**Background**

Foundries, forge shops and builders of heavy vehicles move castings and frames with cranes and slings. Dealers who build handling cells for them ask us for a floor-mounted six-axis industrial robot arm, delivered with a light two-finger gripper for small parts. The customer's heavy tools bolt on in its place. Dealers hold few spares.

**Goals**

- Carry 1,000 kg at the tool flange, tool included, with its centre of mass 400 mm ahead of the flange and the arm stretched out level.
- Reach at least 2.8 m from the base's axis to the wrist's centre.
- Move every axis at 45°/s or more at part load. Turn the base 130° and roll the tool 300° to each side.
- Run 6,000 hours at full load before the drives are overhauled.
- Grip parts of 25 kg, and keep hold of them if the air supply fails.
- Cost no more than €90,000 to make, without the control cabinet.

**Constraints**

- 150 arms a year.
- Floor space for the base 1.2 × 1.2 m; mass up to 5.6 t. It must be movable by a fork truck with tines of 120 × 50 mm.
- Supply from a separate cabinet: 400 V three-phase, and air at 6 bar.
- IP65, in air from 10 to 55 °C.
- ISO 10218-1. Mechanical stops on the first three axes must halt the fully loaded arm from top speed. They may need new parts afterwards.
- Tool face to ISO 9409-1.
- We are heavy-machine builders. We can't finish tooth flanks after hardening, and tooling that pays only over thousands of pieces is out.

---

**Holding a tonne at full stretch**

The case that sizes the arm is a static one: all links level, with 1,000 kg hanging 400 mm ahead of the flange. I set the shoulder 540 mm out from the base's axis, the lower arm at 1,220 mm, the forearm at 1,420 mm and the flange 655 mm beyond the wrist's centre. The reach is then 540 + 1,220 + 1,420 = 3,180 mm. At the shoulder the load alone asks 9.81 kN × 3.695 m = 36 kN m. With the arm's own iron I estimate 76.4 kN m.

Few spares and a tight cost both argue for one motor type throughout. I choose a 140 mm square servo of 28 N m, with two each on axes 1, 2 and 3 and one on each wrist axis, nine in all. At the shoulder, a 20 to 44 gear stage and reducers of 353 to 1 give 2 × 28 × 2.2 × 353 × 0.88 = 38.3 kN m. That is half of what is needed, so the arm must be balanced.

A counterweight 0.8 m behind the shoulder would have to weigh 38,300 / (9.81 × 0.8) = 4,900 kg, nearly the whole mass allowance. I use a gas-over-oil cylinder instead, 125 mm bore with a 50 mm rod, pulling on a 170 mm lever inside the arm's hub. Upright, the lever points at the cylinder's pivot and there is no torque. Level, the rod has come out 187 mm and squeezed 10 l of gas from 180 to 223 bar. That gives 230 kN at 166 mm, or 38.3 kN m. About 38.1 is left for the motors.

One reducer could carry that torque, but the other side of the hub would still need a bearing. I put a unit of 390 mm in each cheek of a forked column, and their own bearings carry the arm. The far unit is the longer and stronger one, because the motors stand on the near side. One cross shaft drives both.

The elbow has no balancer. The load asks 9.81 × 2.475 = 24.3 kN m there, and the forearm and wrist bring it to about 38.0. Its drive gives 2 × 28 × 3 × 259 × 0.88 = 38.3, through a 520 mm reducer. Axes 4 and 5 need 9.81 × 1.055 = 10.3 kN m for the load and about 11.3 with the hand. The weaker drive, on axis 5, gives 28 × 3.6 × 161 × 0.8 = 13.0.

Axis 1 lifts nothing. Its drive peaks at 30.8 kN m, inside the reducer's 31 for starts and stops. A crossed roller ring of 728 mm takes the tilting moment, about 97 kN m. With the arm over a corner of the base, the anchor at the opposite corner is pulled with 97 × 10⁶ × 556 / (1.57 × 10⁶) = 34 kN. Whether a base about one metre square is enough isn't shown until that pull, and the higher one in an emergency stop or crash, is checked against anchors and foundation.

**Iron, patterns and gear teeth**

The large hollow pieces, and the wrist's collar and cover, are nine sand castings in ductile iron. Welded boxes would save the patterns, but each of 150 arms a year would pay again in cutting, jigging and stress relief. Casting also gives curved, closed sections with bosses where I need them. It asks for openings that hold the cores, draft, and 4 mm of stock on machined faces. Motor plates and flat covers are laser-cut from ground plate and then milled. Shoulder and elbow share one end cover, and their motor pairs share one adapter.

At 50°/s the shoulder motors turn at 6,470 rpm, and a 50 mm pinion then runs at 17 m/s. Teeth left as hardened are too rough for that. We hob the spur gears in 16MnCr5 with 0.03 mm left on each flank, and a gear shop hones them to grade 6.

**Three drives through one wrist**

Motors in the wrist would be simpler, but two of them weigh 49 kg and would sit 1.7 m further out than behind the elbow. That adds 0.8 kN m at the shoulder, where I have about 0.2 to spare. All three wrist motors therefore stand behind the elbow and drive three shafts, one inside another, down the forearm. The innermost is only 20 mm across with an 8 mm bore, so its first stage is 30 to 62 where the other two have 20 to 72. At motor peak it carries 116 N m, or 76 MPa in the plain tube. The brake can put 65 × 62 / 30 = 134 N m on it, or 88 MPa. Counting only the 13 mm core between the keyseats, that is about 360 MPa, and even the hand shaft's softer 42CrMo4 yields in shear only at some 430. Fatigue at the keyseats, from every start and stop, has still to be worked out.

Mitre gears and two trains of spur gears take axes 5 and 6 along a single cheek to the hand. A fork would be stiffer, but needs a second cheek and bearing. The single cheek lies 169 mm off the middle, and I estimate 111 MPa and 1.6 mm of give at the load. That has to be measured.

A hose round the wrist would wind up as the tool rolls. Air runs instead through 6 mm pipes that stand still inside the hollow shafts, with rotary joints at the corners. Power, data and air enter at the base's rear and rise through a 68 mm guide on axis 1. Two conduits carry the cables on past shoulder and elbow.

**Running into the stops**

At 58°/s the loaded arm brings about ½ × 34,000 × 1.012² = 17.4 kJ to the axis 1 stop. In 60 mm a spring would end at 580 kN and throw the arm back; an even force needs only 290 kN. So a lug on the base drives a steel plunger, whose 15° cone widens a mild steel tube lying across the column's rear box. A drive still pushing, 495 mm from the axis, adds 30.8 × 60 / 495 = 3.7 kJ, and the two motor rotors 0.0081 × 316² = 0.8 kJ, which makes 21.9. With an 11 mm wall I estimate that the tube would take 19 kJ, and with well-greased cones only just 17.4. So the wall is 15 mm. The work grows by ln(82 / 52) / ln(74 / 52) = 1.29, to 24.5 kJ, or 22.5 when well greased. The force is then about 410 kN. The tube swells to √(82² − 52² + 62²) = 89 mm, or 90 as it also shortens. The cast trough under it is therefore 98 mm across, which leaves 4 mm a side for a rough casting, over a floor 13 mm thick. I estimate under 200 MPa from the 410 kN in the lug's neck and under the tube's end, where common ductile iron yields at 250. Shoulder and elbow meet steel cups that fold in a crash. All these are cheap turned parts, renewed afterwards.

**A grip without air**

A gripper closed by air would drop its part when the air fails. Here springs pull a drawbar with 7.7 to 10.2 kN, and air only opens the jaws. A piston of 160 mm needs 10,200 / 20,106 = 0.51 MPa, so 6 bar is enough. The least jaw force is 810 N. At a friction of 0.3, 25 kg need 245 / 0.6 = 410 N.

**Putting it together**

The base gets its reducer, ring, turntable and motors before the column is lowered over them. The balancer and lower arm follow, then the shoulder reducers, the cross shaft and the elbow. The wrist is built and shimmed on a bench and goes on as a unit. The rod's split eye frees the balancer without drawing its pin.

**Against the brief**

- Payload: missed as drawn, and to be tested once changed. On paper axes 2 and 3 hold it with under 1 % to spare at 20 °C, but at 10 °C the balancer gives 1.3 kN m less and the shoulder is 1.1 short. The motors must give about twice what is usual for their size, so the supplier has to prove them first. I don't count on that: on axes 2 to 6 they must be about twice as long, and the lower arm must step aside nearer the shoulder, or it meets the axis 5 motor at full stretch. Axis 1 lifts nothing and keeps the short ones, since long ones would hit the balancer. Dealers would then need spares in two motor lengths, and have yet to be asked. The balancer must be filled higher for the added weight and for the 3.4 % of pressure lost from 20 to 10 °C, and its peak at 55 °C checked against the relief valve.
- Reach: met, 3.18 m.
- Speed: met at part load, 50°/s on the slowest axes. The longer motors must be ordered for 6,500 rpm too. At full torque the motors hold only 3,000 rpm, which is 23°/s at the shoulder.
- Turning range: met, 150° for the base and 350° for the tool.
- Life: to be tested. The tightest reducer is the far one at the shoulder, with 25.0 kN m against 24.1: 6,000 × (25.0 / 24.1)^3.33 = 6,800 h. These ratings are my estimates for units made to order. So is the split between the two shoulder units, which must be measured. The gears and bearings outside the reducers still need a life sum.
- Gripper: met on paper for a part at rest, with twice the force needed at its weakest point. It holds without air. In motion it holds up to 0.6 × 810 / 25 = 19.4 m/s², gravity included, so ramps and emergency stops must be set below that.
- Cost: not costed. Prices for all bought parts, castings, machining and assembly must be summed against the €90,000 before release. The single motor frame, the sand castings and the shared plates serve it.
- Floor space: met, 1,064 × 996 mm over the lug.
- Mass: met, 4,790 kg. My link-by-link sum comes nearer 5,000, and the seven longer motors add up to 7 × 24.5 = 172, also inside the limit.
- Fork truck: met, with tunnels of 140 × 60 mm, if the arm is folded and turned in line with the tines.
- Supply: met, 400 V and 6 bar.
- IP65 and 10 to 55 °C: to be tested.
- Stops: missed at shoulder and elbow; on axis 1 to be tested, with 22.5 kJ against 21.9 at worst and the longer motors' weight still to be added. If that uses up the rest, the tube's wall and its trough must grow. At the shoulder a drive still pushing adds 76.5 × 25 / 229 = 8.4 kJ, the load brings ½ × 13,650 × 0.873² = 5.2, the arm's own iron roughly ½ × 8,400 × 0.873² = 3.2, the weight that the balancer leaves up to 38.1 × 25 / 229 = 4.2 and the longer rotors, geared 777 to 1, about 7. That makes 28, where the cups take 16.8. The cups at shoulder and elbow need thicker walls, and the iron that they bear on a check for the higher force.
- ISO 10218-1: missed as drawn, since it too asks stops to halt the rated load from top speed, so the stronger cups come first. The rest is to be tested, together with the cabinet, which holds the stop circuit.
- Tool face: missed in size. Pilot, dowel and screw circle follow ISO 9409-1, but the 384 mm circle is our own. Flange and gripper adapter must be redrawn to a size in the standard, and the screws worked out anew. On a 200 mm circle they would run into the gripper's 186 mm cylinder, which must then stand further out.

One more weak spot: if the balancer loses its gas, the shoulder brakes alone must hold 76 kN m. Brakes of 40 N m would hold 2 × 40 × 2.2 × 353 = 62 kN m before friction, so the motors have brakes of 65 N m, which hold 2 × 65 × 2.2 × 353 = 101 kN m. That is a lot for a 140 mm frame, and the supplier has to prove it with the motors. The balancer's pressure gauge belongs in the daily check.

The longer motors, the lower arm that makes room for them, the stronger stop cups and the standard tool flange aren't drawn below yet, and no arm should be built before they are.

design.py (build123d, millimetres) builds the pieces and their assembly, and ends with product, the parts list, where each made piece names the folder of its shop programs. Its other words: bodies: what moves as one, the first standing still; joins: how the copies of a body hold; joints: a tree, each at 0 in the pose drawn; stops: copies that meet at the end of a range; loops: pins that close a linkage; couples: gears, screws, belts and cables; springs: their two ends; cables: drawn only; order: each copy with the way it comes from, and how far; show: about six seconds of the product at work; stands: false if it is held, hung or bolted down; mounted: what a wall, door or bench holds; yearly: how many are made in a year; spec: the ratings, loads, sizes and flows of such a product; drives: what moves each axis; tools: tool points with their payload. Part 1 of 6:

FILE: design.py
"""Six-axis industrial robot arm for 1000 kg, with a two-finger gripper. Millimetres and degrees."""

import math
from collections import defaultdict, namedtuple
from contextlib import contextmanager
from functools import cache

from build123d import *


# ---------------------------------------------------------------- axes
A2_OUT, A2_HIGH = 540, 1100
LOWER_ARM, FOREARM = 1220, 1420
ELBOW_DROP = 65  # axis 3 lies under the line of axis 4
LEAN, DIP, BEND, TWIST = 33, 10.7, 25.7, 34
ELBOW = 90 + LEAN + DIP
A2_FORWARD, A2_BACK, A5_RANGE, OVERRUN = 107.5, 40, 118, 1  # the stops are met an overrun past each range
A3_UP, A3_DOWN, A3_UP_OVERRUN = -110, 145, 8

# ---------------------------------------------------------------- fits, threads and keys
STOCK = 4  # machining stock on castings
PRESS, PLAY, LEAD = 0.02, 0.05, 0.8  # interference, clearance of pilots and pins, lead-in chamfer
SEAT_FIT, DRIVE_FIT, SPIGOT_PLAY = 0.012, 0.06, 0.36  # shafts in bearings (k5), the counterbalance's pins (s6, frozen in), large milled spigots
SHRINK, CASE_PLAY = 0.035, 0.2  # the pinions' bores under size; the reducers' cases under their bores
FINE = 1.5  # pitch of plugs, glands and fittings
PITCH = {3: 0.5, 5: 0.8, 8: 1.25, 10: 1.5, 12: 1.75, 16: 2, 20: 2.5, 24: 3, 25: 1.5}
CLEAR = {3: 3.4, 5: 5.5, 8: 9, 10: 11, 12: 13.5, 16: 17.5, 20: 22}  # ISO 273 medium
SINK = {8: 15, 10: 18, 12: 20, 16: 26, 20: 33}  # counterbores, DIN 974
Key = namedtuple("Key", "wide high long sunk pair square", defaults=(False, False))
KEY, LONG_KEY = Key(8, 7, 18, 4), Key(8, 7, 45, 4)  # DIN 6885-1 A
SMALL_KEY, LOW_KEY = Key(6, 6, 22, 3.5, pair=True), Key(12, 6, 20, 3.9, pair=True, square=True)  # DIN 6885-1 A and, sized by the tubes' wall, 6885-3 B; a pair bears under 100 MPa at rated torque
DOWEL_D, DOWEL_L = 10, 24
B6004, B6205, B6008, HK2020, HK4020 = (20, 42, 12), (25, 52, 15), (40, 68, 15), (20, 26, 20), (40, 47, 20)  # bore, outside, width
B6012, B3304, B4206, TUBE_SEAL = (60, 95, 18), (20, 52, 22.2), (30, 62, 20), (60, 80, 8)
SHIM = 1  # stocked in steps of 0.05, and chosen to the measured gap
NOTCH_D, NOTCH_DEEP, DRAIN_D = 6, 3, 12  # the zero marks that a feeler finds through the gauge cartridges; drain holes
STOP_D, STOP_T, STOP_GRIP, STOP_BULGE, A2_STOP_WALL, A3_STOP_WALL, A5_STOP_WALL = 42, 50, 8, 56, 6, 6.5, 3.5  # stop cups of axes 2, 3 and 5, which fold to half their height in a crash
O_RING_BORE, SMALL_O_RING, O_RING_CORD, STRETCH, GROOVE_W, GROOVE_DEEP = 370, 90, 4, 1, 5.4, 3.1  # a ring is stretched onto its groove's inner wall

# ---------------------------------------------------------------- motors and gears
MOTOR_SIDE, MOTOR_FLANGE, MOTOR_BODY, MOTOR_LONG = 140, 14, 186, 214
MOTOR_PILOT, MOTOR_PCD, MOTOR_SHAFT, MOTOR_SHOULDER, MOTOR_TIP = 130, 165, 24, 22, 74  # flange FF165 of IEC 60072, with a long shaft
PAIR_HALF, PAIR_TILT, PAIR_RISE, PAIR_PLATE = 80, 8, 60, 25  # the motor pairs of A2 and A3
MODULE, BACKLASH, GEAR_W, PINION_W, GEAR_STEP = 2.5, 0.15, 22, 24, 28
HONED, GEAR_GRADE = 0.03, 6  # the spur gears run at up to 17 m/s: after hardening, a gear shop hones so much off each flank, to this grade of ISO 1328
PINION_Z, A1_Z, A2_Z, A3_Z, WRIST_Z, TRANSFER_Z, IDLER_Z = 20, 80, 44, 60, 72, 40, 92
A6_PINION_Z, A6_Z = 30, 62  # a low first stage spares the thin inner shafts
RATIO = {"A1": 78, "A2": 353, "A3": 259, "A4": 161, "A5": 161, "A6": 121}  # of the reducers; no motor passes 6500 rpm
MESH = [MOTOR_SHOULDER + 1 + k * GEAR_STEP for k in range(3)]  # from a motor's flange to the three planes of gears
A1_CENTRES, WRIST_CENTRES, IDLER_X = (MODULE * z / 2 for z in (PINION_Z + A1_Z, PINION_Z + WRIST_Z, TRANSFER_Z + IDLER_Z))
CROSS_X = 2 * IDLER_X
Mitre = namedtuple("Mitre", "teeth face front back hub")  # front and back from the apex
MITRE_MODULE, SMALL_MITRE, LARGE_MITRE = 3, Mitre(24, 14, 23, 47, 40), Mitre(40, 16, 50, 77, 56)
SMALL_SEAT, LARGE_SEAT, END_FLOAT = SMALL_MITRE.back + SHIM, LARGE_MITRE.back + 3 * SHIM, 0.1  # shims behind each mitre gear set its mesh
Clip = namedtuple("Clip", "groove wide thick lug back hole gap")  # DIN 471 on a shaft, DIN 472 in a bore
CLIP20, CLIP40, CLIP52, CLIP68 = Clip(19, 1.3, 1.2, 4, 2.6, 2, 3.6), Clip(37.5, 1.85, 1.75, 6, 4.4, 2.5, 5.6), Clip(55, 2.15, 2, 6.7, 4.7, 2.5, 7.6), Clip(71, 2.65, 2.5, 7.8, 6.1, 3, 9)
MAIN_SHAFT, OUTER_TUBE, MIDDLE_TUBE, INNER_TUBE, HAND_SHAFT, AIR_WAY, A1_INPUT = 30, 60, 40, 20, 26, 8, 100
THRUST, SET_COLLAR = 2, (OUTER_TUBE + SEAT_FIT, 82, 19)  # thrust washers; the clamp collar on the outer tube
IDLER_SPACER, IDLER_FLOAT, IDLER_SUNK = 4, 0.5, 28
PIPE_D, PIPE_WALL, PIPE_START, PIPE_STOP, BUSH_L = 6, 0.5, 10, 8, 10  # the air pipes that stand still inside the inner shafts

# ---------------------------------------------------------------- base and axis 1
# Rows of a skin: place along it; least, widest and greatest x; the same in y; squareness toward -x and +x.
BASE_HALF, BASE_PLATE, BASE_TOP, BASE_SQUARE = 496, 45, 277, 0.57
BASE_SKIN = [(z, -h, 0, h, -h, 0, h, f, f) for z, h, f in [(38, 480, 0.55), (60, 461, 0.52), (100, 432, 0.44), (145, 405, 0.27), (185, 391, 0.08), (225, 385, 0), (BASE_TOP, 381, 0)]]
BASE_ROOM = [(z, -h, 0, h, -h, 0, h, f, f) for z, h, f in [(-10, 436, 0.52), (50, 418, 0.47), (108, 380, 0.3), (150, 356, 0.14)]]
DECK, DECK_HOLE, WELL_D, FOOT, FOOT_T, FOOT_D = 195, 300, 734, 280, 25, 748
POCKET_X, POCKET_Z, POCKET_MOUTH, POCKET_W, POCKET_H, POCKET_WALL = 245, 136, 492, 156, 76, 8
TUNNEL_WALL = 16  # each fork pocket runs right through the base, under the deck
LUG = [(-350, 30), (-446, 30), (-446, 90, 60), (-566, 260, 160), (-566, 402, 34), (-478, 402, 20), (-474, 326, 60), (-350, 236)]
LUG_EYE = (-512, 358)
LUG_FLARE = [(180, 20), (180, 45), (72, 220, 300), (26, 410)]  # it thickens toward its root to bear the stop
LUG_ROOM = [(70, -380, 40, 150), (148, -400, 106, 84), (220, -450, 76, 24)]  # its root is cored from inside: z, x, length and width
ANCHORS = [(a * x, b * y) for x, y in ((444, 248), (393, 393), (111, 455)) for a in (-1, 1) for b in (-1, 1)]
ANCHOR_SEAT = 43
PANEL_X, PANEL_Y, PANEL_Z, PANEL_W, PANEL_L, PANEL_T = 446, 70, 128, 76, 250, 6  # connector plate
SOCKET_Y, EARTH_Y, DATA_Y, AIR_Y = -42, 30, 58, 90
RING_TOP, RING_BORE, RING_RACE, RING_D, RING_THREAD = DECK + 70, 530, 636, 728, 37  # slewing ring
TABLE_TOP, TABLE_RIM, TABLE_PILOT, TABLE_STEP, TABLE_D, TABLE_ROOM = 400, 724, 548, 5, 506, 446  # the turntable, a hat over the reducer
A1_BODY, A1_CARRIER, A1_BOTTOM, A1_FACE, A1_FLANGE, A1_GEAR_ROOM, A1_ROOF, A1_HEADS = 430, 400, 177, 359, 25, 312, 370, 383
A1_FILLER, A1_GAUGE_Y, A1_GAUGE_Z = [(-110, 0)], 384, 250
GUIDE_D, GUIDE_BORE, GUIDE_LONG, GUIDE_FLANGE = 76, 68, TABLE_TOP - A1_BOTTOM - 2, 6  # cable guide tube
POWER_WAYS, DATA_WAY, AIR_LANE = [(-8, -15), (11, -4), (-8, 7)], (11, 16), (23, 12)  # where the cables stand, loose, in the guide
CLAMP_X, CLAMP_Z, CLAMP_PITCH, CLAMP_GRIP, HARNESS_Z = 334, 86, 21, 8, 20  # the harness's clamp in the base
Junction = namedtuple("Junction", "long wide high sockets")  # sockets: x, y, diameter
MAIN_BOX = Junction(250, 120, 90, [(-105, 32, 26), (-54, 32, 40), (0, 32, 40), (54, 32, 40), (105, 32, 26), (-98, -32, 40), (-52, -32, 26), (-14, -32, 26), (19, -32, 14), (52, -32, 26), (98, -32, 40)])
ARM_BOX = Junction(140, 64, 46, [(-54, -18, 22), (-54, 18, 22), (-8, 8, 40), (46, 8, 40)])
JUNCTION_X, JUNCTION_FOOT, SOCKET_HIGH = 170, 16, 20  # distribution boxes

# ---------------------------------------------------------------- column and axis 2
COLUMN_SKIN = [(z, a, m, b, -h, 0, h, f, g) for z, a, m, b, h, f, g in [
    (295, -318, 0, 318, 318, 0, 0), (370, -322, 0, 320, 320, 0, 0), (450, -340, 0, 322, 322, 0.12, 0), (540, -392, 0, 325, 325, 0.36, 0),
    (630, -482, 0, 328, 328, 0.62, 0), (720, -570, 0, 330, 330, 0.78, 0), (850, -686, 0, 330, 330, 0.84, 0), (960, -762, -60, 258, 330, 0.86, 0.1),
    (1040, -798, -130, 165, 330, 0.86, 0.2), (1100, -806, -200, 75, 330, 0.86, 0.3), (1170, -796, -300, -40, 328, 0.86, 0.45),
    (1240, -766, -400, -168, 325, 0.86, 0.6), (1300, -715, -480, -298, 320, 0.86, 0.75), (1340, -654, -520, -400, 312, 0.86, 0.84), (1365, -568, -538, -506, 298, 0.86, 0.86)]]
COLUMN_ROOM = [(z, a, m, b, -h, 0, h, f, g) for z, a, m, b, h, f, g in [
    (260, -268, 0, 268, 268, 0, 0), (380, -274, 0, 272, 272, 0, 0), (470, -294, 0, 274, 274, 0.12, 0), (570, -354, 0, 277, 277, 0.36, 0),
    (665, -448, 0, 280, 280, 0.62, 0), (755, -536, 0, 282, 282, 0.78, 0), (850, -622, 0, 278, 282, 0.84, 0), (960, -706, -60, 190, 282, 0.86, 0.1),
    (1100, -756, -200, -10, 282, 0.86, 0.3), (1200, -735, -340, -185, 280, 0.86, 0.5), (1270, -675, -480, -335, 276, 0.86, 0.7)]]
FORK_HALF, FORK_LIP, RECESS_FLARE = 223, 708, 530
CHEEK_WINDOW = [(-180, 808, 45), (-112, 1000, 40), (140, 722, 25)]
CHEEK_EYE, CHEEK_EYE_D, TIE, TIE_D = (-228, 820), 60, (-445, 765), 50
BRACKET = [(170, 528), (420, 556, 300), (768, 655, 65), (716, 806, 60), (440, 758, 400), (170, 806)]
BRACKET_HALF, BRACKET_WALL, BRACKET_BAR, BRACKET_EYE, BRACKET_EYE_D = 250, 44, 622, (672, 717), 50
BRACKET_WINDOW = [(272, 596, 18), (304, 680, 18), (600, 640, 12)]
REAR_BOX, REAR_BOX_HALF = [(240, 341), (572, 331, 70), (622, 590), (240, 590)], 150
REAR_ROOM = [(230, 378), (540, 372, 40), (574, 556), (574, 615), (376, 615), (376, 556, 10), (230, 556)]
LID_X, LID_Z, LID_W, LID_L, LID_T = 475, 598, 244, 270, 3
BOARD_W, BOARD_L, BOARD_T, BOARD_R, STANDOFF = 120, 180, 1.6, 3, 10
DATA_PLUG, RESOLVER_PLUGS = (38, -72), [(42, 48 - 12 * k) for k in range(9)]
HOOD_W, HOOD_L, HOOD_H, HOOD_FLOOR, HOOD_GLANDS = 160, 208, 70, 6, [DATA_PLUG, (10, 0)]  # the board's enclosure
BUFFER_X, BUFFER_Z, BUFFER_SEAT, BUFFER_D, BUFFER_L, BUFFER_CAP = 495, 395, 160, 62, 66, 10  # they meet the base's lug at 151 degrees
BUFFER_PLAY, BUFFER_LAND, BUFFER_CONE, BUFFER_PILOT, CAP_SHANK = 0.3, 20, 15, 10, (30, 25)  # each is a plunger, whose cone lies in the stop tube
REAR_ROOM_HALF, STOP_TUBE_BORE, STOP_TUBE_D, STOP_TUBE_HALF, TROUGH_D = 110, 52, 82, 108, 98  # that tube lies across the rear box, over a trough that lets it swell
MAIN_SEAT, MAIN_BODY, MAIN_FLANGE_D, MAIN_RECESS, MAIN_LONG, MAIN_PILOT, PLATE_T = 260, 390, 460, 474, 180, 200, 20
MAIN_NOSE, MAIN_BACK, MAIN_INPUT_END, CARRIER_GRIP, CASE_GRIP = -141, -12, 5 - MAIN_LONG, 70, 7  # inside a reducer of axis 2, from its seat
FAR_WALL, FAR_BACK, FAR_BACK_D, LONG_GRIP = 80, 128, 312, 170  # the far one is longer: its case and carrier stand out of the cheek
RIM_L, RIM_T, END_WELL, END_COVER_D = 20, 12, 70, 170  # on that reducer and on the elbow's: the rim for the zeroing gauge, and the well and cover of the shaft's end
PIVOT_X, PIVOT_Z, SHELF, LEVER, PIN_D, EYE_W = 230, 810, 722, 170, 50, 60  # counterbalance
BLOCK_L, BLOCK_W, BLOCK_FOOT, BLOCK_EARS = 130, 200, 32, 110  # its pivot block
SHEAR_PIN, SHEAR_SUNK, EYE_CAP, EYE_HALF, EYE_BOLTS = (40, 45), 25, 65, 62, [(0, -41), (0, 41)]  # the pin under that block; the rod's split eye
RAM_BORE, RAM_ROD, RAM_D = 125, 50, 150  # the counterbalance's cylinder
GUARD_HALF = MAIN_SEAT + MAIN_INPUT_END - 2  # the tube round the shaft in the hub
LEVER_ANGLE = math.degrees(math.atan2(PIVOT_Z - A2_HIGH, PIVOT_X + A2_OUT))  # no torque with the lower arm upright
BALL_AT, BALL_D, BALL_NECK, BALL_LONG = (-365, 104, 122), 168, 25, 470  # the accumulators' ports, from the cylinder's rear eye

# ---------------------------------------------------------------- lower arm and axis 3
ARM_SKIN = [(s, -t, 0, t, a, (a + b) / 2, b, 0.97, 0.97) for s, t, a, b in [
    (70, 234, -207, 207), (217, 218, -170, 214), (350, 195, -100, 250), (450, 166, -35, 288), (550, 151, 55, 318),
    (680, 144, 132, 342), (850, 150, 196, 355), (980, 170, 208, 342), (1040, 180, 212, 324)]]
ARM_ROOM = [(s, -t, 0, t, a, (a + b) / 2, b, 0.85, 0.85) for s, t, a, b in [
    (100, 186, -150, 160), (230, 170, -114, 168), (350, 149, -48, 203), (450, 120, 22, 240), (550, 106, 110, 272),
    (680, 100, 178, 299), (850, 106, 238, 314), (930, 116, 238, 298), (1010, 124, 232, 270)]]
HUB_D, HUB_HALF, HUB_GAP, HUB_POCKET, HUB_WEB = 500, 217, 95, 404, MAIN_SEAT - MAIN_LONG
HUB_FLOOR, HUB_WELL, HUB_DRUM = 115, 352, 400  # each carrier reaches through its pocket's floor into a well
MOUTH_FRONT, MOUTH_ANGLE, MOUTH_R, HUB_DISH = -30, 25, 16, HUB_WEB - 45
STOP_R, STOP_Y, HORN_Y, HORN_DS = 229, 58, (34, 90), (422, HUB_D + 14, 630)  # the column's two horns reach into that mouth, whose edges meet their cups
HOSE_BOSS, HOSE_BOSS_HALF = [(-170, 165), (-354, 165, 10), (-304, 302, 50), (-170, 385)], 74
FAIRING, FAIRING_HALF, CREASE = [(-170, 178), (-296, 178, 12), (-262, 288, 45), (-170, 356)], 96, 14  # beside that boss; the step along the arm's front edge
HOSE_X, HOSE_Y, HOSE_Z = -314, 33, 165
HOSE_ROOM = [(-120, 190), (-331, 190), (-290, 280, 30), (-120, 345)]
OUTLET_Y, OUTLET_Z = 385, 730  # where the conduits leave the arm's far side
ARM_WINDOW = (42, 388, 196, 100, -14)  # x, z, length, width, slant
HEAD_D, HEAD_IN, ELBOW_FACE = 600, 200, 195
HEAD_WEB_HALF, HEAD_WEB_Y = 190, 220  # a web leads each side of the arm into its head
HEAD_WEB = [(255, -150), (HEAD_WEB_HALF, -265, 100), (HEAD_WEB_HALF, -346, 40), (135, -440)]
A3_SEAT, A3_BODY, A3_CARRIER, A3_FLANGE_D, A3_FLANGE, A3_GRIP = 295, 520, 464, 590, 25, 14
A3_FRONT, A3_INPUT_END, A3_WALL, A3_BACK, A3_BACK_D = HEAD_IN - A3_SEAT, 64, 85, 210, 324  # along the reducer of axis 3, from its seat

# ---------------------------------------------------------------- forearm and axis 4
FORE_FRONT, FORE_REAR, PAD_Y = -853, 180, -212
FORE_SKIN = [(FORE_FRONT - STOCK, -272, 0, 272, -272, 0, 272, 0, 0), (-760, -262, 0, 256, -268, -5, 252, 0, 0), (-600, -250, 0, 222, -270, -20, 218, 0, 0),
             (-440, -245, 0, 194, -272, -35, 197, 0, 0), (-300, -243, 0, 188, -286, -45, 196, 0.05, 0.1), (-150, -242, 0, 186, -300, -45, 217, 0.15, 0.2),
             (0, -242, 0, 186, -307, -40, 248, 0.27, 0.35), (90, -242, 0, 186, -296, -30, 248, 0.3, 0.4), (150, -236, 0, 186, -262, -15, 228, 0.3, 0.45),
             (FORE_REAR + STOCK, -214, 0, 186, -216, 0, 200, 0.3, 0.5)]
FORE_ROOM = [(-880, -211, 0, 211, -211, 0, 211, 0, 0), (-790, -211, 0, 209, -211, 0, 209, 0, 0), (-600, -208, 0, 180, -228, -20, 176, 0, 0),
             (-440, -203, 0, 152, -230, -35, 155, 0, 0), (-300, -201, 0, 148, -244, -45, 154, 0.05, 0.1), (-150, -200, 0, 148, -258, -45, 175, 0.15, 0.2),
             (0, -200, 0, 148, -265, -40, 206, 0.27, 0.35), (90, -200, 0, 148, -252, -30, 204, 0.3, 0.4), (142, -188, 0, 148, -215, -15, 182, 0.3, 0.4)]
SLOT_X, SLOT_Y, SLOT_FLOOR, SLOT_L, SLOT_W = -85, 10, 120, 230, 100
PLUG_X, PLUG_Z, PLUG_Y, GAUGE_X, GAUGE_Z, GAUGE_Y = -65, -165, -240, -191, 133, -168
DOWN_STOP, UP_STOP, A3_STOP_Y = (-146, -450), (HEAD_WEB_HALF, -315), 244  # from axis 3: where its stop cups meet the lower arm's front side and its rear web
STOP_LUG, STOP_LUG_DRAFT, STOP_LUG_R = [(-154, 100, 330), (26, 60, 56)], 1.5, 16  # the lug behind each cup: level from the cup's axis, width and length of its foot and top
INLETS, INLET_Y, RISERS = [(-402, -12), (-462, -42)], 200, [(-142, -6), (-142, 26)]  # the conduits come in between the lugs, where the lower arm never passes
PARTITION, BULKHEAD, TUNNEL_D, TUNNEL_BORE = (73, 95), (-128, -112), 86, 68  # the walls of the two oil baths, and the tunnel for the wrist's shafts
REAR_OPENING, WRIST_MOTORS = 290, (270, 20, 160)  # angles of the motors of A4, A5 and A6
REAR_PLATE = [(-186, -90, 60), (-90, -198, 40), (90, -198, 40), (186, -90, 60), (186, 130, 60), (90, 186, 80), (-90, 186, 80), (-186, 130, 60)]

# ---------------------------------------------------------------- wrist: x runs back from axis 5, z of the hand runs out to the fingers
NECK_D, NECK_END, COLLAR_NOSE, COLLAR_FACE, COLLAR_BACK, COLLAR_D, COLLAR_STEP = 396, 470, 402, 465, 518, 548, 424
A4_SEAT, A4_BODY, A4_CARRIER, A4_END, SEAL_D, SEAL_W = FOREARM + FORE_FRONT, 430, 370, 615, 410, 18
NECK_LEDGE = NECK_END - 12  # a ledge to clamp on, inside the collar
CHEEK_IN, CASE_FLOOR, CASE_FACE, LOBE_X, LOBE_R, TAIL_R = 169, 210, 260, -112, 148, 69
HAUNCH_X, HAUNCH_R, HAUNCH_WALL, RIB_TOP, RIB_GAP = -50, 188, 30, 292, 6  # the cheek widens toward the neck, and a rib stands on each side of its cover
RIB = [(-30, CASE_FACE - 12), (70, RIB_TOP, 120), (215, RIB_TOP, 120), (335, CASE_FACE - 12)]
MITRE_PLUGS, MITRE_PLUG_Y = [(372, -100), (372, 100)], 228  # axis 4 turns them up to fill, level to gauge and down to drain
GEAR_Y = (CASE_FLOOR + THRUST, CASE_FLOOR + 2 * THRUST + GEAR_W)  # the trains of A5 and A6
DRUM_NEAR, DRUM_FAR, DRUM_OPENING, COVER_D = -165, 120, 340, 476
A5_SEAT, A5_RIM, A5_BACK, A5_BODY, A5_FLANGE_D, A5_FLANGE, A5_GRIP, WRIST_PILOT = 85, 16, 50, 380, 430, 25, 13, 100
A5_WAIST, A5_NOSE, A5_NOSE_D = 140, CHEEK_IN - 5, 356  # that reducer's case stands out of the drum, and tapers toward the cheek
DRUM_R, DRUM_SEAMS, NECK_SEAM, SEAM = 264, (-70, -8), 288, 2
DRUM = [(246, DRUM_NEAR - STOCK), (DRUM_R, -135, 60), (DRUM_R, 14, 90), (222, A5_SEAT + STOCK)]
A5_STOP_AT, A4_GAUGE_X, NECK_PLUG_Y, NECK_PLUG_Z = 275, 435, 112, 380
SWIVEL_NECK, SWIVEL_STEP, SWIVEL_D, A6_SEAT, A6_BODY, A6_BACK, A6_FACE, A6_FLANGE_D = 240, 470, 374, 580, 280, 505, 618, 414
FLANGE_BACK, FLANGE_FACE, FLANGE_D, TOOL_PILOT = 602, 655, 432, 250
ADAPTER_RIM, ADAPTER_STEP, ADAPTER_FACE, ADAPTER_ROOF, ADAPTER_DS = 673, 715, 762, 738, (426, 290, 218)

# ---------------------------------------------------------------- gripper: pins as (out from the axis, along it)
FINGER_W, FINGER_PLAY, GRIP_PLATE, GRIP_PIN = 60, 0.2, 8, 12
PALM_PIN, BAR_ROOT, CRANK_ROOT = (150, 802), (175, 865), (80, 895)
BAR_LONG, BAR_ANGLE, CRANK_LEVER, CRANK_ANGLE, NOSE_D = 230, 20, 48, 5, 24
KNUCKLE_PIN, HEEL_PIN, BACK_PIN, TIP_PIN = (208, 1205), (110, 1267), (158, 1322), (45, 1442)
LINK_DOWELS = [(216, 1182), (149, 1298)]  # they keep the finger's tip rigid
ROD_D, ROD_FROM, ROD_IN, ROD_PAST, ROD_SOCKET, ROD_BUSH = 25, 64, 40, 20, 36, 18
PALM_TOP, LINK_EYE, PALM_SLIT, SLIT_L, SLIT_W = 822, 40, (58, 862), 22, 8
GRIP_BORE, GRIP_D, GRIP_BODY, GRIP_ROD_END, GRIP_CAP, GRIP_PISTON, GRIP_COVER = 160, 186, 88, 860, 8, 10, 6  # its cylinder
OUTER_SPRING, INNER_SPRING, SPRING_FREE = (42, 4.5), (31, 3.4), 118  # diameter and wire, with 7 and 10 working coils; eight nested pairs give 142 N/mm
GRIP_RANGE = (-7, 14.5)


def polar(r, angle, centre=(0, 0)):
    return centre[0] + r * math.cos(math.radians(angle)), centre[1] + r * math.sin(math.radians(angle))


def circle(r, count, start=0):
    return [polar(r, start + 360 * k / count) for k in range(count)]


def corners(x, y, centre=(0, 0)):
    return [(centre[0] + a * x, centre[1] + b * y) for a, b in ((1, 1), (-1, 1), (-1, -1), (1, -1))]


def flipped(spots):
    """The same spots, seen from the other side of the piece."""
    return [(x, -y) for x, y in spots]


def mirrored(points):
    return [*points, *[(-x, *rest) for x, *rest in points[::-1]]]


BAR_TIP, ROD_TIP = polar(BAR_LONG, 90 - BAR_ANGLE, BAR_ROOT), polar(BAR_LONG, 90 - BAR_ANGLE, CRANK_ROOT)
CRANK_NOSE = polar(CRANK_LEVER, 180 + CRANK_ANGLE, CRANK_ROOT)
HUB_MOUTH = [(-270, MOUTH_FRONT), (0, MOUTH_FRONT), polar(120, MOUTH_ANGLE), polar(298, MOUTH_ANGLE), (270, -270), (-270, -270)]
LEVER_PIN = polar(LEVER, LEVER_ANGLE)
LEVER_END = polar(LEVER, LEVER_ANGLE - LEAN, (-A2_OUT, A2_HIGH))
BALANCER_LONG = math.dist(LEVER_END, (PIVOT_X, PIVOT_Z))

# ---------------------------------------------------------------- hole patterns
CENTRE = [(0, 0)]
TABLE_BOLTS, MAIN_BOLTS, COLLAR_BOLTS = circle(348, 32, 180 / 32), circle(212, 21, 90), circle(252, 28, 180 / 28)
CHEEK_BOLTS = COLLAR_BOLTS[:2] + COLLAR_BOLTS[-2:]  # those behind the wrist's cheek lie in the collar before the wrist is joined to it
FOOT_BOLTS, SUNK_BOLTS = TABLE_BOLTS[3:-3], TABLE_BOLTS[:3] + TABLE_BOLTS[-3:]  # those under the column's rear box lie in pockets of its foot
COVER_BOLTS, COVER_CLOCK, TOOL_BOLTS = circle(203, 18), -6, circle(192, 20)
RING_BOLTS, A1_CASE_BOLTS, A1_CARRIER_BOLTS, GUIDE_BOLTS = circle(290, 24), circle(236, 16, 180 / 16), [polar(178, a + b) for a in (0, 180) for b in range(-54, 55, 12)], circle(47, 4, 45)
MAIN_CARRIER_R, A4_CARRIER_BOLTS, A5_CARRIER_BOLTS, A6_CARRIER_BOLTS = 135, circle(145, 12), circle(106, 20), circle(88, 12)
A5_CASE_BOLTS, A6_CASE_BOLTS, REAR_BOLTS = circle(203, 20), circle(164, 16), [polar(166, a) for a in (45, 75, 105, 135, 205, 235, 305, 335)]
ELBOW_BOLTS, END_COVER_BOLTS, A2_CARRIER_BOLTS, A3_CARRIER_BOLTS = circle(277, 24, 7.5), circle(72, 6), circle(MAIN_CARRIER_R, 12), circle(140, 24)
MAIN_GAPS = circle(212, 21, 270)  # between the cover's screws lie the case's own, and the dowels
A2_CASE_BOLTS, COVER_DOWELS, FAR_CARRIER_BOLTS = MAIN_GAPS[::3], [MAIN_GAPS[5], MAIN_GAPS[16]], circle(MAIN_CARRIER_R, 16)
HUB_CLOCK, FAR_CLOCK = LEVER_ANGLE + 180 / len(A2_CARRIER_BOLTS), -LEVER_ANGLE - 180 / len(FAR_CARRIER_BOLTS)  # the lever's pin lies between two carrier screws
A5_GAUGE, A6_GAUGE = [(-106, -135)], [(0, -197)]
PAIR = [((side * PAIR_HALF, 0), -side * PAIR_TILT) for side in (-1, 1)]  # place and turn of each motor
A1_PAIR = [((0, side * A1_CENTRES), -90) for side in (-1, 1)]
TRIO = [(polar(WRIST_CENTRES, a), turn) for a, turn in zip(WRIST_MOTORS, (-90, 0, -90))]
PAIR_BOLTS, A1_MOTOR_BOLTS, TRIO_BOLTS = ([polar(MOTOR_PCD / 2, turn + a, at) for at, turn in motors for a in (45, 135, 225, 315)] for motors in (PAIR, A1_PAIR, TRIO))
ADAPTER_BOLTS = [polar(43, a, at) for at, _ in PAIR for a in (90, 270)]  # under the motors
PAIR_DOWELS, REAR_DOWELS, CASE_DOWELS, TOOL_DOWEL = [(-126, 0), (126, 0)], [(0, 166), polar(166, 220)], [(-70, 135)], [(155, 0)]
CASE_BOLTS = [(x, s * 135) for x in (-20, 80, 180) for s in (-1, 1)] + [polar(135, a, (LOBE_X, 0)) for a in (104, 142, 180, 218, 256)] + [(296, s * 76) for s in (-1, 1)]
PANEL_BOLTS, SOCKET_BOLTS, LID_BOLTS, BOARD_HOLES = corners(26, 115), corners(16, 55, (0, SOCKET_Y)), corners(110, 122) + [(0, 122), (0, -122)], corners(54, 62)
MAIN_BOX_BOLTS, ARM_BOX_BOLTS = ([(side * (box.long / 2 + 12), 0) for side in (-1, 1)] for box in (MAIN_BOX, ARM_BOX))
BLOCK_BOLTS, HOOD_BOLTS, CLAMP_BOLTS = [(x, y) for y in (78, -78) for x in (-42, 0, 42)], corners(72, 96), [(0, -52), (0, 52)]
REAR_FILLER, HOLDER_BOLTS, HOLDER_WAYS = [(0, 120)], [(92, 152), (150, 128)], [(146, 198), (174, 174)]  # on the wrist's motor plate
STEADY_BOLTS, STEADY_DOWELS, A5_CASE_DOWEL = [(-50, 0), (50, 0)], [(-24, 0), (24, 0)], [polar(203, 9)]  # the bearing bracket is pinned to the A5 reducer, and this to the drum
STEADY_Z, STEADY_T, STEADY_FOOT, HAND_BEARING = 43, 35, 16, SMALL_SEAT + THRUST
CYLINDER_BOLTS, PALM_BOLTS = corners(55, 55), [(x, 0) for x in (-88, -58, 58, 88)]
SPRING_SPOTS = circle(57, 8, 22.5)
GRIP_VENT = SPRING_SPOTS[1:2]


# ---------------------------------------------------------------- work planes: z looks out of the metal
def top(z, x=0, y=0):
    return Plane((x, y, z), (1, 0, 0), (0, 0, 1))


def under(z, x=0, y=0):
    return Plane((x, y, z), (1, 0, 0), (0, 0, -1))


def near(y, x=0, z=0):
    return Plane((x, y, z), (1, 0, 0), (0, -1, 0))


def far(y, x=0, z=0):
    return Plane((x, y, z), (1, 0, 0), (0, 1, 0))


def rear(x):
    return Plane((x, 0, 0), (0, 1, 0), (1, 0, 0))


def front(x):
    return Plane((x, 0, 0), (0, 1, 0), (-1, 0, 0))


def both(y, x=0, z=0):
    return near(-y, x, z), far(y, x, z)


# ---------------------------------------------------------------- machined features
Cut = namedtuple("Cut", "kind on spots d depth was through")  # was: the diameter before the cut


def faced(on, d, was=0, spots=CENTRE, high=STOCK):
    return Cut("face", on, spots, d, high, was, False)


def bored(on, d, depth, was=0, spots=CENTRE, through=False):
    return Cut("bore", on, spots, d, depth, was, through)


def spigot(on, d, depth, was):
    return Cut("spigot", on, CENTRE, d, depth, was, False)


def grooved(on, ring=O_RING_BORE):
    return Cut("groove", on, CENTRE, ring + STRETCH + 2 * GROOVE_W, GROOVE_DEEP, ring + STRETCH, False)


def recessed(on, clip, bore):
    """A circlip's groove in a bore; the plane is the face of the bearing that it keeps."""
    return Cut("recess", on.offset(clip.wide), CENTRE, clip.groove, clip.wide, bore - 1, False)


def sunk(on, spots, d, depth):
    return Cut("sink", on, spots, d, depth, 0, False)


def drilled(on, spots, d, depth):
    return Cut("drill", on, spots, d, depth, 0, True)


def reamed(on, spots, d=DOWEL_D, depth=DOWEL_L / 2 + 1, through=False):
    return Cut("ream", on, spots, d, depth, d - 0.2, through)


def tapped(on, spots, d, depth, through=False, pitch=0):
    return Cut("tap", on, spots, d, depth, d - (pitch or PITCH[d]), through)


def notch(on, spots=CENTRE):
    return reamed(on, spots, NOTCH_D, NOTCH_DEEP)


def pitch_of(cut):
    return round(cut.d - cut.was, 2)


def run_on(cut):
    """How far the drill goes past a blind thread or reamed length."""
    return 2 * pitch_of(cut) if cut.kind == "tap" else 0.52


def cut_profile(cut):
    r, was, deep = cut.d / 2, cut.was / 2, -cut.depth
    if cut.kind == "face":
        return [(was, 0), (r, 0), (r, cut.depth + 1), (was, cut.depth + 1)]
    if cut.kind == "bore":
        return [(0, 0), (r + LEAD, 0), (r, -LEAD), (r, deep), (0, deep)]
    if cut.kind == "spigot":
        return [(r - LEAD, 0), (r, -LEAD), (r, deep), (was + 2, deep), (was + 2, 0)]
    if cut.kind in ("groove", "recess"):
        return [(was, 0), (r, 0), (r, deep), (was, deep)]
    mouth = [(0, 0), (r + 0.4, 0), (r, -0.4)] if cut.kind == "ream" else [(0, 0), (r, 0)]
    if cut.through or cut.kind == "sink":
        return [*mouth, (r, deep), (0, deep)]
    end = deep - run_on(cut)
    return [*mouth, (r, deep), (was, deep), (was, end), (0, end - was * math.tan(math.radians(31)))]


# ---------------------------------------------------------------- features, for use inside BuildPart
CUT = Mode.SUBTRACT


def outline(points):
    """A polygon; a third number rounds that corner, or chamfers it if negative."""
    with BuildSketch(mode=Mode.PRIVATE) as sketch:
        turning = sum(a[0] * b[1] - b[0] * a[1] for a, b in zip(points, [*points[1:], points[0]]))
        Polygon(*[p[:2] for p in (points if turning > 0 else points[::-1])], align=None)
        for x, y, size in (p for p in points if len(p) == 3):
            corner = sketch.vertices().sort_by_distance((x, y, 0))[0]
            fillet(corner, size) if size > 0 else chamfer(corner, -size)
    return sketch.sketch


def oblong(wide, high, r, at=(0, 0), turn=0):
    with BuildSketch(mode=Mode.PRIVATE) as sketch:
        with Locations(at):
            RectangleRounded(wide, high, r, rotation=turn)
    return sketch.sketch


def belt(discs):
    """The outline of a band drawn tight round discs (x, y, r), taken anticlockwise."""
    normals = [math.degrees(math.atan2(b[1] - a[1], b[0] - a[0]) - math.acos((a[2] - b[2]) / math.dist(a[:2], b[:2]))) for a, b in zip(discs, [*discs[1:], discs[0]])]
    with BuildSketch(mode=Mode.PRIVATE) as sketch:
        with BuildLine():
            for k, (a, b) in enumerate(zip(discs, [*discs[1:], discs[0]])):
                CenterArc(a[:2], a[2], normals[k - 1], (normals[k] - normals[k - 1]) % 360)
                Line(polar(a[2], normals[k], a), polar(b[2], normals[k], b))
        make_face()
    return sketch.sketch


def prism(sketch, start, end, on=Plane.XY, mode=Mode.ADD):
    return extrude(on.offset(start) * sketch, end - start, dir=on.z_dir, mode=mode)


def slab(sketch, y0, y1, edge=0, mode=Mode.ADD):
    """A side view drawn in x and z, from y0 to y1, with rounded edges."""
    with BuildPart(mode=Mode.PRIVATE) as part:
        prism(sketch, -y1, -y0, near(0))
        if edge:
            fillet([e for face in part.faces().filter_by(Axis.Y) for e in face.edges()], edge)
    add(part.part, mode=mode)


def turn(profile, on=Plane.XY, mode=Mode.ADD):
    """Revolves (radius, height) points about the plane's normal."""
    section = Plane(on.origin, on.x_dir, -on.y_dir) * outline(profile)
    return revolve(section, Axis(on.origin, on.z_dir), mode=mode)


def disc(d, start, end, on=Plane.XY, mode=Mode.ADD, bore=0):
    turn([(bore / 2, start), (d / 2, start), (d / 2, end), (bore / 2, end)], on, mode)


def seam(r, z, on, start=0, arc=360):
    """A V groove round the plane's normal."""
    vee = Plane(on.origin, on.x_dir, -on.y_dir) * outline([(r - SEAM, z), (r + SEAM, z - 2 * SEAM), (r + SEAM, z + 2 * SEAM)])
    axis = Axis(on.origin, on.z_dir)
    revolve(vee.rotate(axis, start), axis, arc, mode=CUT)


def blend(r):
    """Rounds the inside corners that the last feature made."""
    fillet(edges(Select.NEW), r)


def machine(cuts):
    tools = [(turn(cut_profile(cut), mode=Mode.PRIVATE), cut) for cut in cuts]
    if tools:
        add([cut.on.location * Pos(spot) * tool for tool, cut in tools for spot in cut.spots], mode=CUT)


ROUND = [(1, 0), (1, 0.3314), (0.8657, 0.6314), (0.6314, 0.8657), (0.3314, 1), (0, 1)]  # poles of a quarter circle
SQUARE = [(1, 0), (1, 0.95), (1, 1), (1, 1), (0.95, 1), (0, 1)]


def section(row, on=Plane.XY, draft=(0, 0)):
    """One section of a skin. draft: the slope at which its x and its y sides lean in from the parting."""
    z, x0, xm, x1, y0, ym, y1, f0, f1 = row
    edges = []
    for k, (x, y, f) in enumerate(((x1, y1, f1), (x0, y1, f0), (x0, y0, f0), (x1, y0, f1))):
        shares = [(a + (c - a) * f, b + (d - b) * f) for (a, b), (c, d) in zip(ROUND, SQUARE)]
        aspect = abs((y - ym) / (x - xm))
        poles = [on.from_local_coords((xm + (x - xm) * u * (1 - draft[0] * f * aspect * v), ym + (y - ym) * v * (1 - draft[1] * f / aspect * u), z)) for u, v in shares]
        edges.append(Edge.make_bezier(*(poles[::-1] if k % 2 else poles)))
    return Face(Wire(edges))


def even(rows, count):
    """Rows at even steps, on curves through the given ones that never overshoot them."""
    steps = [math.hypot(b[0] - a[0], max(abs(b[i] - a[i]) for i in (1, 3, 4, 6))) for a, b in zip(rows, rows[1:])]
    rates = [[(v - u) / h for u, v in zip(a, b)] for a, b, h in zip(rows, rows[1:], steps)]
    slopes = [rates[0], *([2 * p * q / (p + q) if p * q > 0 else 0 for p, q in zip(a, b)] for a, b in zip(rates, rates[1:])), rates[-1]]
    for i in range(count):
        s, k = i * sum(steps) / (count - 1), 0
        while k < len(steps) - 1 and s > steps[k]:
            s, k = s - steps[k], k + 1
        t, h = s / steps[k], steps[k]
        yield [(1 + 2 * t) * (1 - t) ** 2 * a + t * (1 - t) ** 2 * h * p + t * t * (3 - 2 * t) * b + t * t * (t - 1) * h * q for a, b, p, q in zip(rows[k], rows[k + 1], slopes[k], slopes[k + 1])]


def skin(rows, on=Plane.XY, draft=(0, 0), mode=Mode.ADD):
    loft([section(row, on, draft) for row in even(rows, 2 * len(rows))], mode=mode)


def key_for(d):
    return SMALL_KEY if d < 22 else KEY if d <= 30 else LOW_KEY


def keyway_top(d):
    return d / 2 + key_for(d).high - key_for(d).sunk + 0.3


def keyway(d, start, end):
    half, out = key_for(d).wide / 2, keyway_top(d)
    back = -out if key_for(d).pair else 0
    prism(outline([(back, -half), (out, -half), (out, half), (back, half)]), start, end, mode=CUT)


def key_planes(d, key, z):
    """The floors of the keyseats in a shaft along z; the first key looks toward +x."""
    return [Plane((side * (d / 2 - key.sunk), 0, z), (0, 0, 1), (side, 0, 0)) for side in ((1, -1) if key.pair else (1,))]


def seat_outline(key):
    with BuildSketch(mode=Mode.PRIVATE) as sketch:
        SlotOverall(key.long + key.wide * key.square, key.wide)
    return sketch.sketch


def key_outline(key):
    return outline(corners(key.long / 2, key.wide / 2)) if key.square else seat_outline(key)


def keys(d, seats, mode=CUT):
    for key, z in seats:
        for on in key_planes(d, key, z):
            prism(seat_outline(key) if mode == CUT else key_outline(key), 0, key.high, on, mode)


def half_tooth(teeth, module, r, backlash=BACKLASH):
    """Half the angle that a 20 degree involute tooth takes at radius r."""
    pitch = teeth * module / 2
    base = pitch * math.cos(math.radians(20))
    involute = lambda radius: math.tan(a := math.acos(min(1, base / radius))) - a
    return math.degrees((math.pi * module / 2 - backlash) / (2 * pitch) + involute(pitch) - involute(r))


def tip_d(teeth):
    return MODULE * (teeth + 2)


def gear_outline(teeth):
    """A tooth stands on +x."""
    pitch, edges = MODULE * teeth / 2, []
    radii = (pitch - 1.25 * MODULE, pitch - 0.6 * MODULE, pitch, pitch + MODULE)
    flank = lambda k, side: [polar(r, 360 * k / teeth + side * half_tooth(teeth, MODULE, r)) for r in radii]
    for k in range(teeth):
        up, down = flank(k, -1), flank(k, 1)[::-1]
        edges += [Edge.make_line(*up[:2]), Edge.make_three_point_arc(*up[1:]), Edge.make_line(up[-1], down[0]),
                  Edge.make_three_point_arc(*down[:3]), Edge.make_line(*down[2:]), Edge.make_line(down[-1], flank(k + 1, -1)[0])]
    return Face(Wire(edges))

# ================================================================ castings
CLAMP = under(CLAMP_Z, CLAMP_X, PANEL_Y + SOCKET_Y)
TUNNEL_BOLTS = [at for at in RING_BOLTS + A1_CASE_BOLTS if abs(at[0]) > POCKET_X - POCKET_W / 2]  # their tips stay in the tunnels' roofs
BASE_CUTS = [
    faced(under(0), 1240, 850),
    faced(top(DECK), RING_RACE + 20, A1_BODY - 20),
    bored(top(DECK), A1_BODY, DECK - A1_BOTTOM + 1, A1_BODY - 12),
    tapped(top(DECK), [at for at in RING_BOLTS + A1_CASE_BOLTS if at not in TUNNEL_BOLTS], 16, 32),
    tapped(top(DECK), TUNNEL_BOLTS, 16, DECK - POCKET_Z - POCKET_H / 2 + POCKET_WALL, through=True),
    sunk(top(ANCHOR_SEAT + 85), ANCHORS, 46, 85),
    drilled(top(ANCHOR_SEAT), ANCHORS, 24, ANCHOR_SEAT),
    tapped(top(PANEL_Z, PANEL_X, PANEL_Y), PANEL_BOLTS, 5, 14),
    tapped(CLAMP, CLAMP_BOLTS, 10, 25),
    tapped(far(A1_GAUGE_Y, 0, A1_GAUGE_Z), CENTRE, 8, 17, through=True),
    drilled(far(394, 0, DECK + 5), CENTRE, DRAIN_D, 34),  # it drains the well
    drilled(far(BASE_HALF + 2, 0, 10), CENTRE, DRAIN_D, 70),  # and this the floor
]
PANEL_SEAT = (PANEL_W + 8, PANEL_L + 30, 11, (PANEL_X + 2, PANEL_Y))


@cache
def base_outside():
    with BuildPart() as foot:
        loft([section((z, -h, 0, h, -h, 0, h, BASE_SQUARE, BASE_SQUARE)) for z, h in ((-STOCK, BASE_HALF + 2), (BASE_PLATE, BASE_HALF))])
        fillet(foot.edges().group_by(Axis.Z)[-1], 13)
    with BuildPart() as lug:
        slab(outline(LUG), -LUG_FLARE[0][0], LUG_FLARE[0][0])
        prism(outline(mirrored(LUG_FLARE)), -580, -340, rear(0), Mode.INTERSECT)
        fillet([e for e in lug.edges() if abs(e.center().Y) > 1 and e.center().Z > BASE_PLATE + 1 and e.center().X < LUG[0][0] - 1], 10)
    with BuildPart() as part:
        skin(BASE_SKIN)
        for x in (-POCKET_X, POCKET_X):
            slab(oblong(POCKET_W, POCKET_H, 18, (x, POCKET_Z)), -POCKET_MOUTH, POCKET_MOUTH, 3)
            blend(10)
        add(foot.part)
        add(lug.part)
        loft([top(z, PANEL_X - 8, PANEL_Y) * oblong(PANEL_W + 16 + more, PANEL_L + more, 12) for z, more in ((20, 5), (PANEL_Z + STOCK, 0))])
    return part.part


@cache
def base_hollow():
    with BuildPart() as part:
        wide, high, floor = POCKET_W - 2 * POCKET_WALL, POCKET_H - 2 * POCKET_WALL, A1_BOTTOM - 3
        skin(BASE_ROOM)
        for x in (-POCKET_X, POCKET_X):
            slab(oblong(wide + 2 * TUNNEL_WALL, high + 2 * TUNNEL_WALL, 20, (x, POCKET_Z)), -POCKET_MOUTH, POCKET_MOUTH, mode=CUT)
            slab(oblong(wide, high, 10, (x, POCKET_Z)), -POCKET_MOUTH - 2, POCKET_MOUTH + 2)
        for _, y in CLAMP_BOLTS:
            prism(oblong(90, 36, 8, (28, y)), -70, 0, CLAMP, CUT)
        turn([(0, 140), (DECK_HOLE / 2, 140), (DECK_HOLE / 2, floor), (A1_BODY / 2 - 6, floor), (A1_BODY / 2 - 4, DECK + STOCK), (RING_RACE / 2, DECK + STOCK), (RING_RACE / 2 + 6, DECK - 2),
              (WELL_D / 2, DECK - 2, 3), (WELL_D / 2 + 2, BASE_TOP), (0, BASE_TOP)])
        loft([top(z, x) * oblong(w, l, 10) for z, x, w, l in LUG_ROOM], ruled=True)
        disc(32, -50, 50, near(0, *LUG_EYE))
        loft([top(z, x, PANEL_Y) * oblong(w, l, 8) for z, x, w, l in ((-10, PANEL_X - 48, 146, 222), (85, PANEL_X - 48, 141, 217))])  # cable way
        loft([top(z, PANEL_X, PANEL_Y) * oblong(w, l, 8) for z, w, l in ((80, 44, 214), (PANEL_Z + STOCK, 40, 210))])
    return part.part


def make_base():
    with BuildPart() as part:
        add(base_outside())
        add(base_hollow(), mode=CUT)
        prism(oblong(*PANEL_SEAT), PANEL_Z, PANEL_Z + 40, mode=CUT)
        machine(BASE_CUTS)
    return part.part


TABLE_CUTS = [
    faced(under(RING_TOP), TABLE_RIM + 8, TABLE_ROOM - 4),
    faced(top(FOOT + TABLE_STEP), TABLE_PILOT + 20, TABLE_D + 14),
    spigot(top(FOOT + TABLE_STEP), TABLE_PILOT - SPIGOT_PLAY, TABLE_STEP, TABLE_RIM + 8),
    faced(under(A1_FACE), A1_CARRIER - 10, A1_GEAR_ROOM - 8),
    faced(under(A1_FACE - 7), TABLE_ROOM - 32, A1_CARRIER - 40),
    bored(under(A1_FACE - 7), A1_CARRIER, 7, A1_CARRIER - 12),
    faced(top(TABLE_TOP), TABLE_D + 8),
    bored(top(TABLE_TOP), GUIDE_D, TABLE_TOP - A1_ROOF, through=True),
    bored(top(TABLE_TOP), MOTOR_PILOT, 5, spots=[at for at, _ in A1_PAIR]),
    bored(top(TABLE_TOP - 5), 60, TABLE_TOP - A1_ROOF - 5, spots=[at for at, _ in A1_PAIR], through=True),
    sunk(top(TABLE_TOP), A1_CARRIER_BOLTS, SINK[16], TABLE_TOP - A1_HEADS),
    tapped(top(TABLE_TOP), A1_MOTOR_BOLTS + [(JUNCTION_X, y) for y, _ in MAIN_BOX_BOLTS], 10, 20),
    tapped(top(TABLE_TOP), GUIDE_BOLTS, 5, 14),
    tapped(top(TABLE_TOP), A1_FILLER, 16, TABLE_TOP - A1_ROOF, True, FINE),
    drilled(top(FOOT), TABLE_BOLTS, CLEAR[16], FOOT - RING_TOP),
    drilled(top(TABLE_TOP), A1_CARRIER_BOLTS, CLEAR[16], TABLE_TOP - A1_FACE),
]


def turntable_outside():
    low, step = RING_TOP - STOCK, FOOT + TABLE_STEP
    return turned([(0, low), (TABLE_RIM / 2, low), (TABLE_RIM / 2 - 1, FOOT + STOCK), (TABLE_PILOT / 2 + STOCK + 1, FOOT + STOCK), (TABLE_PILOT / 2 + STOCK, step + STOCK), (TABLE_D / 2 + 11, step + STOCK),
                   (TABLE_D / 2 + 8, step - 1), (TABLE_D / 2 + 2.5, step - 1, 4), (TABLE_D / 2, TABLE_TOP + STOCK), (0, TABLE_TOP + STOCK)])


def turntable_hollow():
    low, seat, lip, room, land = RING_TOP - STOCK, A1_FACE - STOCK, A1_FACE - 7, TABLE_ROOM / 2, A1_CARRIER / 2 - STOCK
    return turned([(0, A1_ROOF), (A1_GEAR_ROOM / 2, A1_ROOF), (A1_GEAR_ROOM / 2 + 1, seat), (land - 1, seat), (land, lip - STOCK), (room - 20, lip - STOCK), (room - 17, lip + 1), (room - 2, lip + 1, 6), (room, low), (0, low)])


def make_turntable():
    with BuildPart() as part:
        add(turntable_outside())
        add(turntable_hollow(), mode=CUT)
        machine(TABLE_CUTS)
    return part.part


A2_SEATS = near(-MAIN_SEAT, -A2_OUT, A2_HIGH), far(MAIN_SEAT - SHIM, -A2_OUT, A2_HIGH)  # the far reducer floats in its bore, and is shimmed to the near one
A2_STOPS = [Pos(-A2_OUT, 0, A2_HIGH) * Rot(0, lean, 0) * Pos(x, 0, z - STOP_T) for lean, x, z in ((-A2_FORWARD - OVERRUN, -STOP_R, MOUTH_FRONT), (A2_BACK + OVERRUN - MOUTH_ANGLE, STOP_R, 0))]
STOP_SPOTS = [(0, -STOP_Y), (0, STOP_Y)]
COLUMN_CUTS = [
    faced(under(FOOT), FOOT_D + 4, 520),
    bored(under(FOOT), TABLE_PILOT, 8, 534),
    drilled(under(FOOT), FOOT_BOLTS, CLEAR[16], FOOT_T),
    sunk(under(FOOT), SUNK_BOLTS, 28, 17),
    *[faced(on, MAIN_RECESS - 10, MAIN_BODY - 12, high=STOCK + more) for on, more in zip(A2_SEATS, (0, SHIM))],
    *[bored(on.offset(46), MAIN_RECESS, 46, MAIN_RECESS - 2 * STOCK) for on in A2_SEATS],
    *[bored(on, MAIN_BODY + more, MAIN_SEAT - FORK_HALF, MAIN_BODY - 2 * STOCK, through=True) for on, more in zip(A2_SEATS, (0, 1))],
    *[tapped(on, MAIN_BOLTS + A2_CASE_BOLTS, 12, 26) for on in A2_SEATS],
    *[tapped(Plane(stop), STOP_SPOTS, 10, 25) for stop in A2_STOPS],
    drilled(far(FOOT_D / 2, 0, FOOT + TABLE_STEP + DRAIN_D / 2), CENTRE, DRAIN_D, 110),
    *[faced(on, 78) for on in both(BUFFER_SEAT, BUFFER_X, BUFFER_Z)],
    *[bored(on, BUFFER_D, BUFFER_SEAT - REAR_ROOM_HALF, BUFFER_D - 2 * STOCK, through=True) for on in both(BUFFER_SEAT, BUFFER_X, BUFFER_Z)],
    tapped(top(SHELF, PIVOT_X), BLOCK_BOLTS, 20, 35),
    bored(top(SHELF, PIVOT_X), SHEAR_PIN[0], SHEAR_SUNK + 1),
    tapped(top(LID_Z, LID_X), LID_BOLTS, 5, 16),
]
COLUMN_SEATS = [((BLOCK_L + 14, BLOCK_W + 14, 12, (PIVOT_X, 0)), SHELF), ((LID_W + 4, LID_L + 4, 12, (LID_X, 0)), LID_Z)]


@cache
def column_outside():
    with BuildPart() as bracket:
        slab(outline(BRACKET), -BRACKET_HALF, BRACKET_HALF, 16)
        prism(oblong(600, 2 * (BRACKET_HALF - BRACKET_WALL), 40, (BRACKET_BAR - 300, 0)), 400, 900, mode=CUT)
    with BuildPart() as part:
        skin(COLUMN_SKIN, draft=(0.03, 0))
        turn([(0, FOOT - STOCK), (FOOT_D / 2, FOOT - STOCK), (FOOT_D / 2, FOOT + FOOT_T, 6), (0, FOOT + FOOT_T)])
        blend(8)
        slab(outline(REAR_BOX), -REAR_BOX_HALF, REAR_BOX_HALF, 14)
        blend(12)
        add(bracket.part)
        prism(oblong(LID_W, LID_L, 12, (LID_X, 0)), LID_Z - 30, LID_Z + STOCK)
        disc(74, -BUFFER_SEAT - STOCK, BUFFER_SEAT + STOCK, near(0, BUFFER_X, BUFFER_Z))
    return part.part


@cache
def column_hollow():
    with BuildPart() as relief:  # in the far cheek's rim, for the cranked lower arm
        turn([(234, FORK_HALF - 1), (300, FORK_HALF + 24), (470, FORK_HALF + 24), (500, FORK_HALF - 1)], far(0, -A2_OUT, A2_HIGH))
        slab(outline([(-470, 1130), (0, 1130), (0, 1400), (-470, 1400)]), 0, 340, mode=Mode.INTERSECT)
    with BuildPart() as bevel:  # on the front of that rim
        turn([(232, FORK_HALF - 2), (300, FORK_HALF + 16), (340, FORK_HALF - 2)], far(0, -A2_OUT, A2_HIGH))
        slab(outline([(-830, 900), (-700, 900), (-A2_OUT, A2_HIGH), (-460, A2_HIGH), (-460, 1390), (-830, 1390)]), 0, 340, mode=Mode.INTERSECT)
    with BuildPart() as horn:  # it carries a stop cup at each end
        ends = [(A2_STOPS[k] * Pos(x, 0, z)).position for k, x, z in ((0, 50, 0), (0, -STOP_BULGE / 2, 0), (0, -45, 24), (0, -130, 24), (1, 130, 20), (1, 45, 20), (1, STOP_BULGE / 2, 0), (1, -40, 0))]
        slab(outline([(p.X, p.Z) for p in ends]), HORN_Y[0], 295)
        inner, step, outer = (d / 2 for d in HORN_DS)
        turn([(inner, 0), (outer - 26, 0), (outer, 160), (outer, 300), (step, 300), (step, HORN_Y[1], 4), (inner, HORN_Y[1])], far(0, -A2_OUT, A2_HIGH), Mode.INTERSECT)
    with BuildPart() as part:
        skin(COLUMN_ROOM)
        disc(520, -340, 340, near(0, -A2_OUT, A2_HIGH), CUT)
        prism(oblong(2 * FORK_HALF, 690, 14, (0, FORK_LIP + 345)), -820, 345, rear(0))
        prism(oblong(BLOCK_L + 10, BLOCK_W + 10, 12, (PIVOT_X, 0)), SHELF - 50, SHELF + STOCK, mode=CUT)  # shelf for the pivot block
        slab(outline(corners(94, 23, (PIVOT_X + 16, FORK_LIP - 25))), -300, 300, mode=CUT)  # its beam from cheek to cheek
        for y in (BLOCK_BOLTS[0][1], BLOCK_BOLTS[-1][1]):  # ribs under it
            slab(outline([(PIVOT_X - 60, SHELF - 55), (290, 565), (290, SHELF - 55)]), y - 18, y + 18, mode=CUT)
        for on in both(MAIN_SEAT, -A2_OUT, A2_HIGH):
            turn([(0, -45), (MAIN_BODY / 2 - STOCK, -45), (MAIN_BODY / 2 - STOCK, STOCK), (MAIN_RECESS / 2 - STOCK, STOCK), (MAIN_RECESS / 2 - STOCK, 36), (RECESS_FLARE / 2, 80), (0, 80)], on)
        add(relief.part)
        add(bevel.part)
        add([horn.part, horn.part.mirror(Plane.XZ)], mode=CUT)
        for on in both(0, *TIE):
            turn([(0, -1), (TIE_D / 2, -1), (TIE_D / 2, 190), (TIE_D / 2 + 4, 196), (TIE_D / 2 + 4, 226), (TIE_D / 2 - 4, 240), (TIE_D / 2 - 4, 300), (0, 300)], on, CUT)
        slab(outline(CHEEK_WINDOW), -340, 340)
        disc(CHEEK_EYE_D, -340, 340, near(0, *CHEEK_EYE))
        slab(outline(REAR_ROOM), -REAR_ROOM_HALF, REAR_ROOM_HALF)
        disc(TROUGH_D, -REAR_ROOM_HALF, REAR_ROOM_HALF, near(0, BUFFER_X, BUFFER_Z))
        disc(BUFFER_D - 2 * STOCK, -BUFFER_SEAT - 15, BUFFER_SEAT + 15, near(0, BUFFER_X, BUFFER_Z))
        for y in (-BRACKET_HALF - 5, BRACKET_HALF - BRACKET_WALL - 5):
            slab(outline(BRACKET_WINDOW), y, y + BRACKET_WALL + 10)
        disc(BRACKET_EYE_D, -BRACKET_HALF - 5, BRACKET_HALF + 5, near(0, *BRACKET_EYE))
    return part.part


def make_column():
    with BuildPart() as part:
        add(column_outside())
        add(column_hollow(), mode=CUT)
        for seat, level in COLUMN_SEATS:
            prism(oblong(*seat), level, level + 2 * STOCK, mode=CUT)
        machine(COLUMN_CUTS)
    return part.part


HOSE_SPOTS, OUTLET_SPOTS = [(HOSE_X, -HOSE_Y), (HOSE_X, HOSE_Y)], [(-HOSE_Y, OUTLET_Y), (HOSE_Y, OUTLET_Y)]
